We run a folk-music shop and lend instruments to evening classes. We want our own mountain dulcimer: a three-string fretted zither, played flat on a table or the lap.

1. Volume: 60 a year, from a small workshop.
2. Cost: materials and bought parts below 60 euros each; forms, jigs and special tools below 500 euros in all.
3. Look: hourglass body, scroll head and heart-shaped sound openings, as our customers expect.
4. Size: strung and ready to play, it must fit our padded case, 1000 x 200 x 85 mm inside. Mass at most 0.9 kg, since pupils carry several.
5. Strings: our stock loop-end set, two plain steel of 0.30 mm and one wound of 0.56 mm. The drone is tuned to D3, the middle string to A3, the melody string to A3 or D4. Vibrating length between 650 and 800 mm.
6. Notes: a diatonic scale of at least two octaves under the melody and middle strings. The far string is a drone; it must be possible to stop it at the fifth above its open note, and nowhere else.
7. Strumming: at least 10 mm free below the strings, over at least 80 mm of their length, near the tail.
8. Accuracy: the stopped octave within 5 cents of true. The playing surface may bow at most 0.5 mm under full string pull.
9. Upkeep: tuning and string changes by hand, without tools. Tuning must hold at full pull. String height must be adjustable at both ends without ungluing anything.
10. Surroundings: heated homes and classrooms, 35 to 65% relative humidity, all year.

## Design

## What three strings ask of a light box

The strings set the loads. Plain 0.30 mm steel weighs 0.555 g/m, so at D4 on a length of 0.72 m it pulls 0.000555 x (2 x 0.72 x 294)² = 100 N. I allow 60 N for the middle string and 80 N for the drone: 240 N together, for years.

Pull grows with the square of the length. At the 800 mm limit the melody string would pull 123 N and the set about 295 N. At 650 mm the last two frets would be 7.2 mm apart, against 8.0 mm at 721 mm. I take 721 mm for the fret scale.

## Letting the box carry the pull

| Choice | Taken | Alternative | Why the alternative loses |
|---|---|---|---|
| Beam | fretboard glued along the whole box | fretboard carrying the pull alone | bows about 1.6 mm; limit 0.5 |
| Plates | 3 mm with cross braces | 5 mm without braces | about 0.95 kg; limit 0.9 |
| Box depth | 48 mm | 58 mm | saddle would touch the case lid at 85 mm |
| Rim | bent sides in grooves | sides on glued linings in a mould | a mould and four more bent strips, for 60 a year |
| Tuners | wooden taper pegs | geared heads | three more bought parts against a 60 euro limit |
| Frets | wire staples | tanged fret wire | sawn slots would cross the board under the drone |

For the beam I use the waist, the narrowest section between the bouts. Board, plates and sides together have a second moment of area of about 700 000 mm⁴, and the strings run about 37 mm above its centre. The bow is 240 x 37 x 721² / (8 x 10 000 x 700 000) = 0.08 mm.

The outline is four straights and three arcs: 149 mm wide at the upper bout, 110 mm at the waist, 175.5 mm at the lower bout. Plates overhang the sides by 2 mm. Grooves 1 mm deep in each plate pull the bent sides to the outline, so no mould is needed. Wedge-shaped blocks fill the tapering ends of the box.

Four braces, 6 x 10 mm, cross the plates at the bouts. They stop 1 mm short of the grooves, so a slightly long or misplaced brace cannot keep a side out.

## A drone that meets one fret

The strings lie 7 mm apart on a board 25 mm wide. Sixteen short staples of 1.2 mm wire span 15 mm and end 1.8 mm short of the drone. One long staple, the fourth fret, runs under all three strings and gives the drone its fifth. The row has 17 frets and reaches two octaves and a fourth.

The strings rise from nut to saddle. The melody string clears the first fret by 0.63 mm and the fifteenth by 3.1 mm.

Pressing a string stretches it. At the octave it goes down 2.07 mm, which sharpens the A3 string by about 3.4 cents. The saddle's sounding edge therefore stands at 721.7 mm, 0.7 mm beyond the scale, which flattens the octave by 1.7 cents.

Near the tail the fretboard is hollowed by 8 mm. With the strings 4.8 mm above the playing face, that leaves 12.8 mm.

## Where the strings turn and end

Each string is drawn through its own end loop into a noose on one maple pin at the tail, which also dowels the tail cap to its block. A 2 mm wire guard on the cap's corner turns the strings, so they do not cut the wood. It sits high enough that they break only about 19 degrees over the saddle. The melody string then presses there with 2 x 100 x sin 9.5° = 33 N.

Nut and saddle stand loose in slots with 0.3 mm of play. String pressure holds them; with the strings slack they lift out to be lowered or renewed.

The pegs taper 1:30 and wedge in both pegbox walls. The melody string asks 100 N x 3.9 mm = 0.39 N m. At a friction coefficient of 0.3 and a mean radius of 3.5 mm that takes about 370 N on 243 mm² of seat, or 1.5 MPa.

## One timber, few tools

Cherry serves for nearly everything: it bends, routs cleanly, and one species keeps buying simple. No mould or die pays at 60 a year.

| Piece | Material | Process and what it asks |
|---|---|---|
| Top, back | cherry, 3 mm | routed from thin boards; grooves 0.2 mm wider than the sides |
| Sides | cherry, 2.5 mm | steamed and bent on a form; one thickness, large radii |
| Head | cherry | routed on both cheeks, the scroll's spiral by a template, then from above; rounded inside corners |
| Head block, tail block | cherry | sawn, then routed to the angle of the sides; mortised or bored |
| Fretboard | cherry | routed; slots and fret holes from one zero, since they set the tuning |
| Tail cap | cherry | routed and drilled |
| Braces | cherry | sawn from strip, ends scalloped on the router |
| Pegs | maple | turned, grip routed, string hole drilled |
| Tail pin | maple | turned; shank 0.1 mm under its bore for glue |
| Nut, saddle | rosewood, blackened | milled from strip and notched |
| Frets, string guard | stainless 304 wire | cut and bent in a jig; inside radius half the wire |

The outer cherry pieces except the fretboard are stained and varnished with glue faces and peg seats masked; the pegs and the tail pin are stained to match. Only the strings are bought finished.

## Closing the box

1. Glue two braces to the back.
2. Set both sides in the back's grooves. While the glue is open, lower each block where the box is wider, slide it into the sides' taper and clamp. Glue the head's tenon into its block.
3. Glue the frets into the fretboard and level them. Glue the top to the fretboard, then two braces to the top.
4. Glue this soundboard onto the sides, butted against the head.
5. Glue guard and pin into the tail cap, and the cap to the tail.
6. Set nut and saddle, push in the pegs, string and tune.

## Check against the brief

| Need | Verdict |
|---|---|
| 60 a year | not shown: no process needs a mould or die, but the hours per instrument must still be worked out, at five a month |
| Cost | not costed; served by one main timber, wooden pegs, wire frets and simple forms. Materials against 60 euros, and forms and tools against 500, must be priced before release |
| Look | met: hourglass, hearts and scroll head. A plain disc would not pass for a scroll, so a spiral groove of two and a half turns, 3 mm wide and 2.5 mm deep, is routed into both its faces, at the cost of a template and some routing time |
| Case | met: 899 x 175.5 x 75 mm over scroll, tail pin and saddle |
| Mass 0.9 kg | met: about 1280 cm³ x 0.6 g/cm³ = 0.77 kg |
| Strings, length | met: 721.7 mm |
| Notes, drone | met: 17 frets, one under the drone |
| Strumming | met: 12.8 mm at the deepest, 10 mm or more over about 94 mm |
| Octave within 5 cents | about 2 cents sharp by sum, without the finger's push behind the fret; to be tested |
| Bow 0.5 mm | about 0.1 mm by sum; creep to be tested |
| Upkeep | hand tuning, string changes and loose nut and saddle: met; pegs holding: to be tested |
| 35 to 65% humidity | open: cherry goes from about 7 to 12% moisture, so a free 175 mm plate would widen by 1 to 2 mm, which the braces resist; to be tested |

Weak spots I accept, except where marked open:

- Pegs turn the string 1:1, so fine tuning needs a steady hand. A seat 0.1 mm too large lets the peg in 3 mm further.
- The top fret plays about 6 cents sharp on the A3 string.
- Thin strings bed a little into the saddle, at 100 / (17 x 0.3) = 20 MPa.
- The guard presses on its bevel with about 240 / (14 x 2) = 9 MPa and will bed in too. Open: cherry crushes across its grain at about 5 MPa, so the bevel needs a harder wood or a wider bearing under the wire.
- Only 0.8 mm of wood stands outside the fret holes' countersinks, so the legs are glued in holes 0.05 mm larger and not driven.
- The braces cross the plates' grain, so a very dry room strains the plates. Open: the cut of the boards and the humidity at glue-up must be fixed so that 35% doesn't crack them.

design.py (build123d, millimetres) builds the pieces and their assembly, and ends with product, the parts list, where each made piece names the folder of its shop programs. Its other words: bodies: what moves as one, the first standing still; joins: how the copies of a body hold; joints: a tree, each at 0 in the pose drawn; holds_by: the pair that keeps a setting, or hand, or load; cables: drawn only; order: each copy with the way it comes from, and how far; show: about six seconds of the product at work; comes_out: pulls right out; yearly: how many are made in a year; spec: the ratings, loads, sizes and flows of such a product.

FILE: design.py
"""Three-string hourglass mountain dulcimer. x = 0 is the front of the nut, y = 0 the middle string."""
from math import acos, atan2, cos, degrees, radians, sin, tan

from build123d import *


# Sound box
HEAD_X, TAIL_X, BOX_H = -9, 726, 48
PLATE_T, OVERHANG, PLATE_EDGE_R, FLARE_R = 3, 2, 1, 15
SIDE_T = 2.5
GROOVE_DEPTH, GROOVE_PLAY = 1, 0.1  # grooves in top and back hold the sides to the outline; the play is on each face
INSIDE_H = BOX_H - 2 * PLATE_T
SIDE_H = INSIDE_H + 2 * GROOVE_DEPTH
HEADINGS = (16.5, -10, 13, -31)  # of the outline's four straights, from head to tail
STRAIGHTS = (172, 70, 96)
BOUT_RADII = (210, 280, 160)  # upper bout, waist, lower bout
HEARTS = ((182, 40), (530, 47.5))  # x of the tip, length
HEART_Y, HEART_LOBE, HEART_LAP = 37, 0.22, 0.2  # a lobe's radius is a share of the length
HEART_TIP_R = 1
BRACE_X, BRACE_W, BRACE_H = (231, 586), 6, 10
BRACE_END_H, SCALLOP_R = 3.5, 100  # the ends are scalloped, so that they bend with the plate
BRACE_GAP = 1  # each end stops short of the groove, so that a long or misplaced brace still lets the side in
HEAD_BLOCK_L, TAIL_BLOCK_L = 32, 25
GLUE = 0.1  # play round a glued dowel

# Fretboard
BOARD_W, BOARD_H = 25, 20
BOARD_Z = BOX_H + BOARD_H
HOLLOW_X, HOLLOW_DEPTH, HOLLOW_R, HOLLOW_LIP_R = (597, 616, 699, 715), 8, 30, 10
CHANNEL_X, CHANNEL_W, CHANNEL_H = (30, 575), 13, 11
VENT_X = ((35, 215), (247, 400), (420, 570))  # slots that open the channel to the box
SCALE = 721
SEMITONES = (2, 4, 5, 7, 9, 10, 12, 14, 16, 17, 19, 21, 22, 24, 26, 28, 29)  # a tempered diatonic row
FRET_X = [SCALE * (1 - 2 ** (-n / 12)) for n in SEMITONES]
LONG_FRET_X = FRET_X[3]
SHORT_FRET_X = [x for x in FRET_X if x != LONG_FRET_X]
WIRE_D, SHORT_SPAN = 1.2, 15  # a staple's bends have the wire's diameter as their radius
LONG_SPAN = BOARD_W - 3 * WIRE_D
LEG_Y = -LONG_SPAN / 2
LEG_L, LEG_HOLE_DEPTH, LEG_PLAY = 6, 7, 0.05  # so near the edge the legs are glued in, and wedge nothing apart
LEG_SINK = 1.7  # wire diameters across the countersink that takes a bend

# Nut and saddle: heights are above the playing face
BRIDGE_T, BRIDGE_SEAT = 5.5, 2.5
SLOT_W = BRIDGE_T + 0.3  # nut and saddle lift out; the strings press them down and against the walls nearest the frets
SADDLE_X = TAIL_X - SLOT_W + BRIDGE_T
NUT_SECTION = ((0, 2), (-2, 4), (-3.5, 4), (-BRIDGE_T, 2))
SADDLE_SECTION = ((0, 5), (-1, 7), (-2.5, 7), (-BRIDGE_T, 3))
NOTCH_ANGLE = 60  # a notch curves down away from the frets: the string sounds from its edge and bears on all its length
NUT_NOTCH, SADDLE_NOTCH = (1, 1.3, 22), (-5, 5, 17)  # x and height of that curve's summit, and its radius
NUT_BEARING, SADDLE_BEARING = (0, -BRIDGE_T), (-4, 0)  # x of the sounding edge and of the notch's other end
STRING_Y = (-7, 0, 7)
STRING_D, STRING_FINISH = (0.3, 0.3, 0.56), ("steel", "steel", "bronze")
STRING_PEG, TURNS = (0, 2, 1), 3  # the peg that each string is wound on, and how often
STRING_PULLS = (100, 60, 80)  # newtons, tuned to D4, A3 and D3
STRING_PULL = sum(STRING_PULLS)

# Head
HEAD_W, HEAD_EDGE_R = 34, 1.5
SCROLL_X, SCROLL_Z, SCROLL_R = -114, 36.5, 30
SPIRAL_Z, SPIRAL_W, SPIRAL_DEPTH = (24, -24, 16, -16, 8, -8), 3, 2.5  # the groove crosses the scroll's upright axis at these heights from its centre
NAPE, CREST, THROAT = (-80, 52.5), (-45, 63), (-76, 13)  # x and z: behind the scroll, on the pegbox's top, under it
CORNER_R = 3.5  # inside corners of the head
PEGBOX_X, PEGBOX_W = (-79, -17), 23
PEGBOX_FLOOR = 33
RAMP_Z, RAMP_ANGLE = 66, 30  # the strings pass over it into the pegbox
TENON_L, TENON_T = 22, 12
MORTISE_L, MORTISE_W = TENON_L + 0.5, TENON_T + 0.2  # the shoulder seats before the tenon's end

PEG_FIRST, PEG_STEP = (-29.5, 51.5), (-18, -5)
PEG_AT = [(PEG_FIRST[0] + i * PEG_STEP[0], PEG_FIRST[1] + i * PEG_STEP[1]) for i in range(3)]
PEG_SIDE, PEG_POSE = (-1, 1, -1), (14, -4, 31)  # the side of each grip, and how far it is turned
TAPER, SEAT_D, WEDGE = 1 / 30, 7.6, 0.04  # WEDGE: how much the pushed-in peg is larger than its seat
PEG_TIP, GRIP_FROM, GRIP_TO = -28, 24, 44
GRIP_W, GRIP_T, GRIP_CORNER_R = 16.5, 10, 1
GRIP_SHOULDER, GRIP_DISH = 3.5, 0.8
PEG_BLANK_D, PEG_CHAMFER = 20, 0.5
STRING_HOLE_D, STRING_HOLE_AT = 1.6, 4

# Tail
CAP_T, CAP_W, CAP_H = 9, 38, BOARD_Z + 1  # its top keeps the strings' break over the saddle under 20 degrees
CAP_COVE_R, CAP_EDGE_R, CAP_HEEL_R = 6, 2, 6
GUARD_D, GUARD_SPAN = 2, 18  # a staple on the cap's outer corner, over which the strings turn down clear of the wood
GUARD_BEVEL = 2.5  # the guard lies on this bevel, square to the strings' push
GUARD = Pos(CAP_T - GUARD_BEVEL / 2, 0, CAP_H - GUARD_BEVEL / 2) * Rot(0, 45, 0)
GUARD_LEGS = [GUARD * Pos(0, way * GUARD_SPAN / 2) for way in (-1, 1)]
PIN_Z, PIN_D, PIN_WAIST_D = BOX_H / 2, 20, 10.5
PIN_OUT, PIN_COLLAR, PIN_FLANGE, PIN_EDGE_R = 20, 3.5, 4, 1.5
PIN_BORE_D, PIN_DEPTH, PIN_CHAMFER = 9.5, 19, 0.8
PIN_WAIST_AT = (PIN_COLLAR + PIN_OUT - PIN_FLANGE) / 2
STRING_LEAN = PIN_WAIST_AT / (CAP_H - PIN_Z)  # of the strings, from the pin up to the guard


def outline(inset=0, past=0):
    """The far half of the body's outline, moved inward by inset and drawn on past both ends: four straights and three arcs."""
    first = radians(HEADINGS[0])
    with BuildLine(mode=Mode.PRIVATE) as line:
        at = Vector(HEAD_X - past, HEAD_W / 2 - inset / cos(first) - past * tan(first))
        for i, (length, radius) in enumerate(zip(STRAIGHTS, BOUT_RADII)):
            straight = PolarLine(at, length + (inset * tan(first) + past / cos(first) if i == 0 else 0), HEADINGS[i])
            turn = HEADINGS[i + 1] - HEADINGS[i]
            at = JernArc(straight @ 1, straight % 1, radius + (inset if turn > 0 else -inset), turn) @ 1
        PolarLine(at, (TAIL_X + past - at.X) / cos(radians(HEADINGS[-1])), HEADINGS[-1])
    return Wire(line.edges())


def inside(x, gap=0):
    """Half the width between the sides at x, keeping a gap to them."""
    edge = next(e for e in outline(OVERHANG + SIDE_T + gap).edges().sort_by(Axis.X) if e.bounding_box().max.X >= x - 1e-6)
    return edge.find_intersection_points(Axis((x, 0, 0), (0, 1, 0)))[0].Y


def plate_shape():
    """Top and back in plan; at the tail they flare out to the cap."""
    with BuildSketch(mode=Mode.PRIVATE) as plan:
        with BuildLine():
            edge = outline()
            add(edge)
            Polyline(edge @ 0, (HEAD_X, 0), (TAIL_X, 0), edge @ 1)
        make_face()
        with Locations((TAIL_X, 0)):
            Rectangle(TAIL_BLOCK_L, CAP_W / 2, align=(Align.MAX, Align.MIN))
        fillet(plan.vertices().filter_by_position(Axis.X, TAIL_X - TAIL_BLOCK_L, TAIL_X - 1), FLARE_R)
        mirror(about=Plane.XZ)
    return plan.face()


def heart_shape(length):
    """A soundhole with its tip at the origin: two lobes, and two flanks that run into them."""
    r = HEART_LOBE * length
    x, y = length - r, r - HEART_LAP
    with BuildSketch(mode=Mode.PRIVATE) as heart:
        with BuildLine():
            TangentArc((x, y + r), (0, 0), tangent=(-1, 0))
            TangentArc((x, y + r), (x + (r * r - y * y) ** 0.5, 0), tangent=(1, 0))
            mirror(about=Plane.XZ)
        make_face()
        fillet(heart.vertices().sort_by(Axis.X)[0], HEART_TIP_R)
    return heart.face()


def groove_shape(play=GROOVE_PLAY):
    """The far side's groove in plan; it runs out past both ends of the plate."""
    with BuildSketch(mode=Mode.PRIVATE) as groove:
        with BuildLine():
            outer, inner = outline(OVERHANG - play, past=SIDE_T), outline(OVERHANG + SIDE_T + play, past=SIDE_T)
            add([outer, inner])
            Line(outer @ 0, inner @ 0)
            Line(outer @ 1, inner @ 1)
        make_face()
    return groove.face()


def make_back():
    """The outer face lies on z = 0."""
    groove = groove_shape()
    with BuildPart() as back:
        extrude(plate_shape(), PLATE_T, dir=(0, 0, 1))
        fillet(back.edges().filter_by(Plane.XY).filter_by(Axis.Y, reverse=True), PLATE_EDGE_R)
        with BuildSketch(Plane.XY.offset(PLATE_T)):
            add(groove)
            mirror(about=Plane.XZ)
        extrude(amount=-GROOVE_DEPTH, mode=Mode.SUBTRACT)
    return back.part


def make_top():
    with BuildPart() as top:
        add(make_back())
        with BuildSketch():
            for x, length in HEARTS:
                heart = heart_shape(length)
                with Locations((x, -HEART_Y), (x, HEART_Y)):
                    add(heart)
        extrude(amount=PLATE_T, mode=Mode.SUBTRACT)
        fillet(top.edges(Select.LAST).group_by(Axis.Z)[0], PLATE_EDGE_R)
        with BuildSketch():
            for start, end in VENT_X:
                with Locations(((start + end) / 2, 0)):
                    SlotOverall(end - start, CHANNEL_W)
        extrude(amount=PLATE_T, mode=Mode.SUBTRACT)
    return top.part


def side_faces():
    """The edges of a side's outer and inner face. Its ends are square, so the inner face is the shorter."""
    outer = outline(OVERHANG).edges().sort_by(Axis.X)
    inner = outline(OVERHANG + SIDE_T).edges().sort_by(Axis.X)
    inner[0] = Edge.make_line(inner[0].distance_to_with_closest_points(outer[0] @ 0)[1], inner[0] @ 1)
    inner[-1] = Edge.make_line(inner[-1] @ 0, inner[-1].distance_to_with_closest_points(outer[-1] @ 1)[1])
    return outer, inner


def make_side():
    outer, inner = side_faces()
    with BuildPart() as side:
        with BuildSketch():
            with BuildLine():
                add(outer + inner)
                Line(outer[0] @ 0, inner[0] @ 0)
                Line(outer[-1] @ 1, inner[-1] @ 1)
            make_face()
        extrude(amount=SIDE_H / 2, both=True)
    return side.part


def brace_plan(x):
    """The corners of the brace at x, whose ends are mitred to run beside the grooves."""
    near, far = (inside(x + way * BRACE_W / 2, GROOVE_PLAY + BRACE_GAP) for way in (-1, 1))
    return [(-BRACE_W / 2, -near), (BRACE_W / 2, -far), (BRACE_W / 2, far), (-BRACE_W / 2, near)]


def make_brace(x):
    corners, end = brace_plan(x), inside(x, GROOVE_PLAY + BRACE_GAP)
    with BuildPart() as brace:
        with BuildSketch():
            Polygon(*corners, align=None)
        extrude(amount=BRACE_H)
        with Locations(*[(0, way * end, BRACE_END_H + SCALLOP_R) for way in (-1, 1)]):
            Cylinder(SCALLOP_R, 2 * BRACE_W, rotation=(0, 90, 0), mode=Mode.SUBTRACT)
    return brace.part


def make_upper_brace():
    return make_brace(BRACE_X[0])


def make_lower_brace():
    return make_brace(BRACE_X[1])


def block_plan(start, length):
    """The corners of the wedge that lies between the sides from x = start on."""
    near, far = inside(start), inside(start + length)
    return [(0, -near), (length, -far), (length, far), (0, near)]


HEAD_BLOCK = block_plan(HEAD_X, HEAD_BLOCK_L)
TAIL_BLOCK = block_plan(TAIL_X - TAIL_BLOCK_L, TAIL_BLOCK_L)


def make_head_block():
    with BuildPart() as block:
        with BuildSketch():
            Polygon(*HEAD_BLOCK, align=None)
            Rectangle(2 * MORTISE_L, MORTISE_W, mode=Mode.SUBTRACT)
        extrude(amount=INSIDE_H)
    return block.part


def make_tail_block():
    with BuildPart() as block:
        with BuildSketch():
            Polygon(*TAIL_BLOCK, align=None)
        extrude(amount=INSIDE_H)
        with Locations(Plane.YZ * Pos(0, PIN_Z - PLATE_T)):
            Hole(PIN_BORE_D / 2)
    return block.part


def head_shape(tenon=True):
    """The head from the side, in x and z."""
    with BuildSketch(mode=Mode.PRIVATE) as shape:
        with BuildLine():
            crown, chin = (SCROLL_X, SCROLL_Z + SCROLL_R), (SCROLL_X, SCROLL_Z - SCROLL_R)
            ThreePointArc((HEAD_X, BOARD_Z), CREST, NAPE)
            TangentArc(crown, NAPE, tangent=(1, 0))
            ThreePointArc(crown, (SCROLL_X - SCROLL_R, SCROLL_Z), chin)
            jaw = TangentArc(chin, THROAT, tangent=(1, 0))
            TangentArc(THROAT, (HEAD_X, 0), tangent=jaw % 1)
            Line((HEAD_X, 0), (HEAD_X, BOARD_Z))
        make_face()
        fillet(shape.vertices().sort_by_distance(NAPE)[0], CORNER_R)
        if tenon:
            with Locations((HEAD_X, BOX_H / 2)):
                Rectangle(TENON_L, INSIDE_H, align=(Align.MIN, Align.CENTER))
            with Locations((HEAD_X + CORNER_R, PLATE_T), (HEAD_X + CORNER_R, PLATE_T + INSIDE_H)):
                Circle(CORNER_R, mode=Mode.SUBTRACT)  # lets the plates reach the shoulder
    return shape.face()


def spiral_shape():
    """The scroll's groove from the side, in x and z: half circles that shrink by turns, with the cutter's round ends."""
    r = SPIRAL_W / 2
    with BuildSketch(mode=Mode.PRIVATE) as spiral:
        with BuildLine():
            for wall in (-r, r):
                heights = [SCROLL_Z + z + (wall if z > 0 else -wall) for z in SPIRAL_Z]
                for a, b in zip(heights, heights[1:]):
                    ThreePointArc((SCROLL_X, a), (SCROLL_X + (a - b) / 2, (a + b) / 2), (SCROLL_X, b))
            for z in (SCROLL_Z + SPIRAL_Z[0], SCROLL_Z + SPIRAL_Z[-1]):
                ThreePointArc((SCROLL_X, z - r), (SCROLL_X - r, z), (SCROLL_X, z + r))
        make_face()
    return spiral.face()


def seat_d(along):
    """A peg seat's diameter, from the middle of the pegbox toward the grip."""
    return SEAT_D + (along - HEAD_W / 2) * TAPER


def peg_place(i, turn=0):
    return Pos(PEG_AT[i][0], 0, PEG_AT[i][1]) * Rot(0, -turn, 0) * Rot(-90 * PEG_SIDE[i], 0, 0)


RAMP = Plane((HEAD_X, 0, RAMP_Z), x_dir=(0, 1, 0), z_dir=(cos(radians(RAMP_ANGLE)), 0, sin(radians(RAMP_ANGLE))))


def make_head():
    cheek, whole, spiral = head_shape(tenon=False), head_shape(), spiral_shape()
    with BuildPart() as head:
        extrude(Plane.XZ * cheek, HEAD_W / 2, both=True)
        fillet(head.edges().filter_by(Axis.Y, reverse=True), HEAD_EDGE_R)
        extrude(Plane.XZ * whole, TENON_T / 2, both=True)
        with BuildSketch(Plane.XY.offset(PEGBOX_FLOOR)):
            with Locations((sum(PEGBOX_X) / 2, 0)):
                RectangleRounded(PEGBOX_X[1] - PEGBOX_X[0], PEGBOX_W, CORNER_R)
        extrude(amount=BOARD_Z, mode=Mode.SUBTRACT)
        with BuildSketch(RAMP):
            RectangleRounded(PEGBOX_W, PEGBOX_W, CORNER_R, align=(Align.CENTER, Align.MIN))
        extrude(amount=PEGBOX_W, both=True, mode=Mode.SUBTRACT)
        with Locations(*[peg_place(i) for i in range(3)]):
            Cone(seat_d(-HEAD_W) / 2, seat_d(HEAD_W) / 2, 2 * HEAD_W, mode=Mode.SUBTRACT)
        for way in (-1, 1):
            extrude(Plane.XZ.offset(way * HEAD_W / 2) * spiral, SPIRAL_DEPTH, both=True, mode=Mode.SUBTRACT)
    return head.part


def peg_r(along):
    return (seat_d(along) + WEDGE) / 2


PEG_TURNED = [(peg_r(PEG_TIP) - PEG_CHAMFER, PEG_TIP), (peg_r(PEG_TIP + PEG_CHAMFER), PEG_TIP + PEG_CHAMFER),
              (peg_r(GRIP_FROM), GRIP_FROM), (PEG_BLANK_D / 2, GRIP_FROM + GRIP_SHOULDER), (PEG_BLANK_D / 2, GRIP_TO)]
DISH_R = (GRIP_W**2 / 4 + GRIP_DISH**2) / (2 * GRIP_DISH)


def grip_shape():
    with BuildSketch(mode=Mode.PRIVATE) as grip:
        RectangleRounded(GRIP_W, GRIP_T, GRIP_CORNER_R)
    return grip.face()


def make_peg():
    grip = grip_shape()
    with BuildPart() as peg:
        with BuildSketch(Plane.XZ):
            Polygon((0, PEG_TIP), *PEG_TURNED, (0, GRIP_TO), align=None)
        revolve(axis=Axis.Z)
        extrude(grip, 2 * GRIP_TO, both=True, mode=Mode.INTERSECT)
        with Locations((0, 0, GRIP_TO - GRIP_DISH + DISH_R)):
            Cylinder(DISH_R, PEG_BLANK_D, rotation=(90, 0, 0), mode=Mode.SUBTRACT)
        with Locations((0, 0, STRING_HOLE_AT)):
            Cylinder(STRING_HOLE_D / 2, PEG_BLANK_D, rotation=(90, 0, 0), mode=Mode.SUBTRACT)
    return peg.part


def hollow_line():
    """The strum hollow from the side, in x and the height above the fretboard's underside."""
    low = BOARD_H - HOLLOW_DEPTH
    corners = zip(HOLLOW_X, (BOARD_H, low, low, BOARD_H))
    with BuildLine(mode=Mode.PRIVATE) as line:
        FilletPolyline((HOLLOW_X[0] - 4, BOARD_H), *corners, (HOLLOW_X[-1] + 4, BOARD_H), radius=(HOLLOW_LIP_R, HOLLOW_R, HOLLOW_R, HOLLOW_LIP_R))
    return line.wire()


LEG_HOLES = [(x, y) for x in FRET_X for y in (LEG_Y, LEG_Y + (LONG_SPAN if x == LONG_FRET_X else SHORT_SPAN))]


def make_fretboard():
    hollow = hollow_line()
    with BuildPart() as board:
        with BuildSketch(Plane.XZ):
            Polygon((HEAD_X, 0), (TAIL_X, 0), (TAIL_X, BOARD_H), (-BRIDGE_T, BOARD_H), (HEAD_X, RAMP_Z - BOX_H), align=None)
            with BuildLine():
                add(hollow)
                Polyline(hollow @ 0, hollow @ 0 + (0, 1), hollow @ 1 + (0, 1), hollow @ 1)
            make_face(mode=Mode.SUBTRACT)
            with Locations((0, BOARD_H), (TAIL_X, BOARD_H)):
                Rectangle(SLOT_W, 2 * BRIDGE_SEAT, align=(Align.MAX, Align.CENTER), mode=Mode.SUBTRACT)
        extrude(amount=BOARD_W / 2, both=True)
        with BuildSketch():
            with Locations((sum(CHANNEL_X) / 2, 0)):
                SlotOverall(CHANNEL_X[1] - CHANNEL_X[0], CHANNEL_W)
        extrude(amount=CHANNEL_H, mode=Mode.SUBTRACT)
        with Locations(*[(x, y, BOARD_H) for x, y in LEG_HOLES]):
            CounterSinkHole((WIRE_D + LEG_PLAY) / 2, LEG_SINK * WIRE_D / 2, LEG_HOLE_DEPTH, 90)
    return board.part


def make_staple(span, wire):
    """A wire staple: one leg on the z axis, the crown lying on z = 0."""
    with BuildPart() as staple:
        with BuildLine(Plane.YZ):
            FilletPolyline((0, -LEG_L), (0, wire / 2), (span, wire / 2), (span, -LEG_L), radius=wire)
        with BuildSketch(Plane.XY.offset(-LEG_L)):
            Circle(wire / 2)
        sweep()
    return staple.part


def make_short_fret():
    return make_staple(SHORT_SPAN, WIRE_D)


def make_long_fret():
    return make_staple(LONG_SPAN, WIRE_D)


def make_string_guard():
    return make_staple(GUARD_SPAN, GUARD_D)


def bridge_section(crown):
    return [(-BRIDGE_T, -BRIDGE_SEAT), (0, -BRIDGE_SEAT), *crown]


def notch_floor(notch, x):
    """The height of a notch's floor at x."""
    summit, height, radius = notch
    return height - radius + (radius**2 - (x - summit) ** 2) ** 0.5


def make_bridge(crown, notch):
    """A bevelled strip with a curved V notch for each string."""
    summit, height, radius = notch
    with BuildPart() as bridge:
        with BuildSketch(Plane.XZ):
            Polygon(*bridge_section(crown), align=None)
        extrude(amount=BOARD_W / 2, both=True)
        with BuildSketch(Plane.YZ.offset(summit)):
            half = BRIDGE_T * tan(radians(NOTCH_ANGLE / 2))
            with Locations(*[(y, height) for y in STRING_Y]):
                Polygon((0, 0), (half, BRIDGE_T), (-half, BRIDGE_T), align=None)
        revolve(axis=Axis((summit, 0, height - radius), (0, 1, 0)), mode=Mode.SUBTRACT)
    return bridge.part


def make_nut():
    return make_bridge(NUT_SECTION, NUT_NOTCH)


def make_saddle():
    return make_bridge(SADDLE_SECTION, SADDLE_NOTCH)


def cap_shape():
    """The tail cap from the end, in y and z: as wide as the box below and as the fretboard above."""
    with BuildSketch(mode=Mode.PRIVATE) as shape:
        Rectangle(CAP_W, BOX_H, align=(Align.CENTER, Align.MIN))
        Rectangle(BOARD_W, CAP_H, align=(Align.CENTER, Align.MIN))
        fillet(shape.vertices().group_by(Axis.Y)[1].sort_by(Axis.X)[1:3], CAP_COVE_R)
    return shape.face()


def make_tail_cap():
    shape = cap_shape()
    with BuildPart() as cap:
        extrude(Plane.YZ * shape, CAP_T, dir=(1, 0, 0))
        fillet(cap.edges().group_by(Axis.X)[-1], CAP_EDGE_R)
        with BuildSketch(Plane.XZ) as heel:
            Rectangle(CAP_T, 2 * BOARD_Z, align=Align.MIN)
            fillet(heel.vertices().sort_by_distance((CAP_T, 0))[0], CAP_HEEL_R)
        extrude(amount=CAP_W, both=True, mode=Mode.INTERSECT)
        with Locations(Plane.YZ * Pos(0, PIN_Z)):
            Hole(PIN_BORE_D / 2)
        split(bisect_by=Plane(GUARD), keep=Keep.BOTTOM)
        with Locations(*GUARD_LEGS):
            CounterSinkHole((GUARD_D + LEG_PLAY) / 2, LEG_SINK * GUARD_D / 2, LEG_HOLE_DEPTH, 90)
    return cap.part

def pin_line():
    """The tail pin's contour, in radius and length from the cap's face, from the knob to the shank's end."""
    r, shank, end = PIN_D / 2, (PIN_BORE_D - GLUE) / 2, -CAP_T - PIN_DEPTH
    with BuildLine(mode=Mode.PRIVATE) as line:
        FilletPolyline((0, PIN_OUT), (r, PIN_OUT), (r, PIN_OUT - PIN_FLANGE), radius=PIN_EDGE_R)
        ThreePointArc((r, PIN_OUT - PIN_FLANGE), (PIN_WAIST_D / 2, PIN_WAIST_AT), (r, PIN_COLLAR))
        Polyline((r, PIN_COLLAR), (r, 0), (shank, 0), (shank, end + PIN_CHAMFER), (shank - PIN_CHAMFER, end), (0, end))
    return line.wire()


def make_tail_pin():
    contour = pin_line()
    with BuildPart() as pin:
        with BuildSketch(Plane.XZ):
            with BuildLine():
                add(contour)
                Line(contour @ 0, contour @ 1)
            make_face()
        revolve(axis=Axis.Z)
    return pin.part

if __name__ == "__main__":
    side, upper_brace, lower_brace = make_side(), make_upper_brace(), make_lower_brace()
    short_fret, peg = make_short_fret(), make_peg()
    over = Pos(0, 0, BOX_H) * Rot(180, 0, 0)
    assembly = Compound(children=[
        Location() * make_back(),  # Back-1
        over * make_top(),  # Top-1
        *[Pos(0, 0, BOX_H / 2) * Rot(flip, 0, 0) * side for flip in (0, 180)],  # Side
        *[plate * Pos(BRACE_X[0], 0, PLATE_T) * upper_brace for plate in (Location(), over)],  # Upper brace
        *[plate * Pos(BRACE_X[1], 0, PLATE_T) * lower_brace for plate in (Location(), over)],  # Lower brace
        Pos(HEAD_X, 0, PLATE_T) * make_head_block(),  # Head block-1
        Pos(TAIL_X - TAIL_BLOCK_L, 0, PLATE_T) * make_tail_block(),  # Tail block-1
        Location() * make_head(),  # Head-1
        Pos(0, 0, BOX_H) * make_fretboard(),  # Fretboard-1
        *[Pos(x, LEG_Y, BOARD_Z) * short_fret for x in SHORT_FRET_X],  # Short fret
        Pos(LONG_FRET_X, LEG_Y, BOARD_Z) * make_long_fret(),  # Long fret-1
        Pos(0, 0, BOARD_Z) * make_nut(),  # Nut-1
        Pos(SADDLE_X, 0, BOARD_Z) * make_saddle(),  # Saddle-1
        Pos(TAIL_X, 0, 0) * make_tail_cap(),  # Tail cap-1
        Pos(TAIL_X, 0, 0) * GUARD_LEGS[0] * make_string_guard(),  # String guard-1
        Pos(TAIL_X + CAP_T, 0, PIN_Z) * Rot(0, 90, 0) * make_tail_pin(),  # Tail pin-1
        *[peg_place(i, turn) * peg for i, turn in enumerate(PEG_POSE)],  # Peg
    ])


def string_run(i):
    """String i: a noose on the tail pin, straight runs over guard, saddle and nut, and turns on its peg up to the cross hole."""
    y, r, peg = STRING_Y[i], STRING_D[i] / 2, STRING_PEG[i]
    waist, loop_r = Vector(TAIL_X + CAP_T + PIN_WAIST_AT + (i - 1) * STRING_D[2], 0, PIN_Z), PIN_WAIST_D / 2 + 2 * r
    twist = waist + (-2 * loop_r * STRING_LEAN, y / 4, 2 * loop_r)
    loop = [(waist + Vector(0, loop_r, 0).rotate(Axis.X, a), Vector(0, 0, 1).rotate(Axis.X, a)) for a in range(150, 391, 60)]

    saddle, (*nut_front, nut) = (
        [Vector(at + x, y, BOARD_Z + notch_floor(notch, x) + 2 * r) for x in (max(ends), sum(ends) / 2, min(ends))]
        for at, notch, ends in ((SADDLE_X, SADDLE_NOTCH, SADDLE_BEARING), (0, NUT_NOTCH, NUT_BEARING)))
    hub, hole = (Vector(PEG_AT[peg][0], across, PEG_AT[peg][1]) for across in (y, STRING_HOLE_AT * PEG_SIDE[peg]))
    wound_r, steps = peg_r(PEGBOX_W / 2) + r, 6 * TURNS
    lands = degrees(atan2(nut.Z - hub.Z, nut.X - hub.X) + acos(wound_r / (nut - hub).length))
    ends = 360 * TURNS + 90 + PEG_POSE[peg]
    spokes = [Vector(wound_r, 0, 0).rotate(Axis.Y, -lands - (ends - lands) * k / steps) for k in range(steps + 1)]
    coil = [(hub + (hole - hub) * k / steps + spoke, spoke.rotate(Axis.Y, -90)) for k, spoke in enumerate(spokes)]

    guard = (Pos(TAIL_X, 0, 0) * GUARD * Pos(0, 0.8 * y, GUARD_D / 2 + (GUARD_D / 2 + r) / cos(radians(30)))).position  # the string turns some 60 degrees here
    bends = [twist, guard, *saddle, *nut_front, nut, coil[0][0]]
    taut = [(a + (b - a).normalized() * at, b - a) for a, b in zip(bends, bends[1:]) for at in (0.3, (b - a).length - 0.3)]
    run = [(twist, loop[0][0] - twist), *loop, *taut[:-1], *coil[:-1], (coil[-1][0], -spokes[-1])]
    through = [["box", list(at), list(way.normalized())] for at, way in run] + [[PEG_NAMES[peg], list(hole), list(-spokes[-1].normalized())]]
    return {"d": STRING_D[i], "finish": STRING_FINISH[i], "through": through}


WOODS = [  # material, finish, pieces
    ("cherry", "mahogany", ["Back", "Top", "Side", "Head", "Tail cap"]),
    ("cherry", "cherry", ["Fretboard", "Upper brace", "Lower brace", "Head block", "Tail block"]),
    ("maple", "mahogany", ["Tail pin", "Peg"]),  # stained to match
    ("rosewood", "black paint", ["Nut", "Saddle"]),
]
FRETS = [*[f"Short fret-{i + 1}" for i in range(len(SHORT_FRET_X))], "Long fret-1"]
PEG_NAMES = ("melody peg", "bass peg", "middle peg")
GLUED = {
    "Back-1": ["Side-1", "Side-2", "Head block-1", "Tail block-1", "Upper brace-1", "Lower brace-1"],
    "Top-1": ["Side-1", "Side-2", "Head block-1", "Tail block-1", "Upper brace-2", "Lower brace-2", "Fretboard-1"],
    "Head block-1": ["Side-1", "Side-2", "Head-1"],
    "Tail block-1": ["Side-1", "Side-2", "Tail cap-1", "Tail pin-1"],
    "Fretboard-1": ["Head-1", "Tail cap-1", *FRETS],
    "Tail cap-1": ["Tail pin-1", "String guard-1"],
}

product = {
    "name": "Three-string hourglass mountain dulcimer",
    "yearly": 60,
    "pieces": {
        **{name: {"folder": name.lower().replace(" ", "_"), "material": wood, "finish": finish} for wood, finish, names in WOODS for name in names},
        "Short fret": {"folder": "short_fret", "material": "stainless steel 304", "finish": "stainless steel"},
        "Long fret": {"folder": "long_fret", "material": "stainless steel 304", "finish": "stainless steel"},
        "String guard": {"folder": "string_guard", "material": "stainless steel 304", "finish": "stainless steel"},
    },
    "bodies": {"box": ["Back-1"], **{name: [f"Peg-{i + 1}"] for i, name in enumerate(PEG_NAMES)}},
    "joins": [
        *[[other, piece, "glue"] for piece, others in GLUED.items() for other in others],
        *[[bridge, "Fretboard-1", "rests"] for bridge in ("Nut-1", "Saddle-1")],
    ],
    "joints": [  # a peg turns all round; its taper holds it, and takes up the scatter of the sizes by going in more or less far
        {"name": name, "type": "turn-slide", "on": "box", "moves": name, "at": [PEG_AT[i][0], 0, PEG_AT[i][1]], "axis": [0, PEG_SIDE[i], 0],
         "range": {"slide": [0, HEAD_W / 2 - PEG_TIP]}, "comes_out": True, "holds_by": [f"Peg-{i + 1}", "Head-1"]}
        for i, name in enumerate(PEG_NAMES)
    ],
    "cables": [string_run(i) for i in range(3)],
    "order": [
        {"put": ["Back-1"]},
        {"put": ["Upper brace-1", "Lower brace-1"], "from": [0, 0, 1], "travel": 30},
        {"put": ["Side-1", "Side-2"], "from": [0, 0, 1], "travel": 60},
        # in the same glue-up each block is lowered where the box is wider, and slid into the sides' taper until it is flush or tight
        {"put": ["Head block-1"], "path": [[10, 0, 0], [0, 0, 60]]},
        {"put": ["Tail block-1"], "path": [[-10, 0, 0], [0, 0, 60]]},
        {"put": ["Head-1"], "from": [-1, 0, 0], "travel": 40},
        {"group": "soundboard", "steps": [  # the loose top is clamped to the fretboard under a flat caul, before the box is closed
            {"put": ["Fretboard-1"]},
            {"put": FRETS, "from": [0, 0, 1], "travel": 15},
            {"put": ["Top-1"], "from": [0, 0, -1], "travel": 20},
            {"put": ["Upper brace-2", "Lower brace-2"], "from": [0, 0, -1], "travel": 20}]},
        {"put": ["@soundboard"], "from": [0, 0, 1], "travel": 50},
        {"group": "tail", "steps": [  # the pin is the dowel that places the cap
            {"put": ["Tail cap-1"]},
            {"put": ["String guard-1"], "from": [1, 0, 1], "travel": 15},
            {"put": ["Tail pin-1"], "from": [1, 0, 0], "travel": 40}]},
        {"put": ["@tail"], "from": [1, 0, 0], "travel": 40},
        {"put": ["Nut-1", "Saddle-1"], "from": [0, 0, 1], "travel": 15},
        {"put": ["Peg-1", "Peg-3"], "from": [0, -1, 0], "travel": 60},
        {"put": ["Peg-2"], "from": [0, 1, 0], "travel": 60},
    ],
    "show": [
        {"move": {f"{name}.slide": eased, f"{name}.turn": 180 * eased * side}, "seconds": 1}
        for name, side in zip(PEG_NAMES, PEG_SIDE) for eased in (1, 0)
    ],
    "spec": {
        "size": [902, 175, 76],
        "loads": [
            {"on": "Tail pin-1", "newtons": STRING_PULL, "way": [-STRING_LEAN, 0, 1], "at": [TAIL_X + CAP_T + PIN_WAIST_AT, 0, PIN_Z]},
            {"on": "String guard-1", "newtons": STRING_PULL, "way": [-1, 0, -0.9]},  # its crown bears on the cap's bevel
            {"on": "Saddle-1", "newtons": 0.4 * STRING_PULL, "way": [-0.2, 0, -1]},
            {"on": "Nut-1", "newtons": 0.5 * STRING_PULL, "way": [0.2, 0, -1]},
            *[{"on": f"Peg-{peg + 1}", "newtons": pull, "way": [1, 0, 0.5], "at": [PEG_AT[peg][0], y, PEG_AT[peg][1]]} for peg, pull, y in zip(STRING_PEG, STRING_PULLS, STRING_Y)],
        ],
    },
}
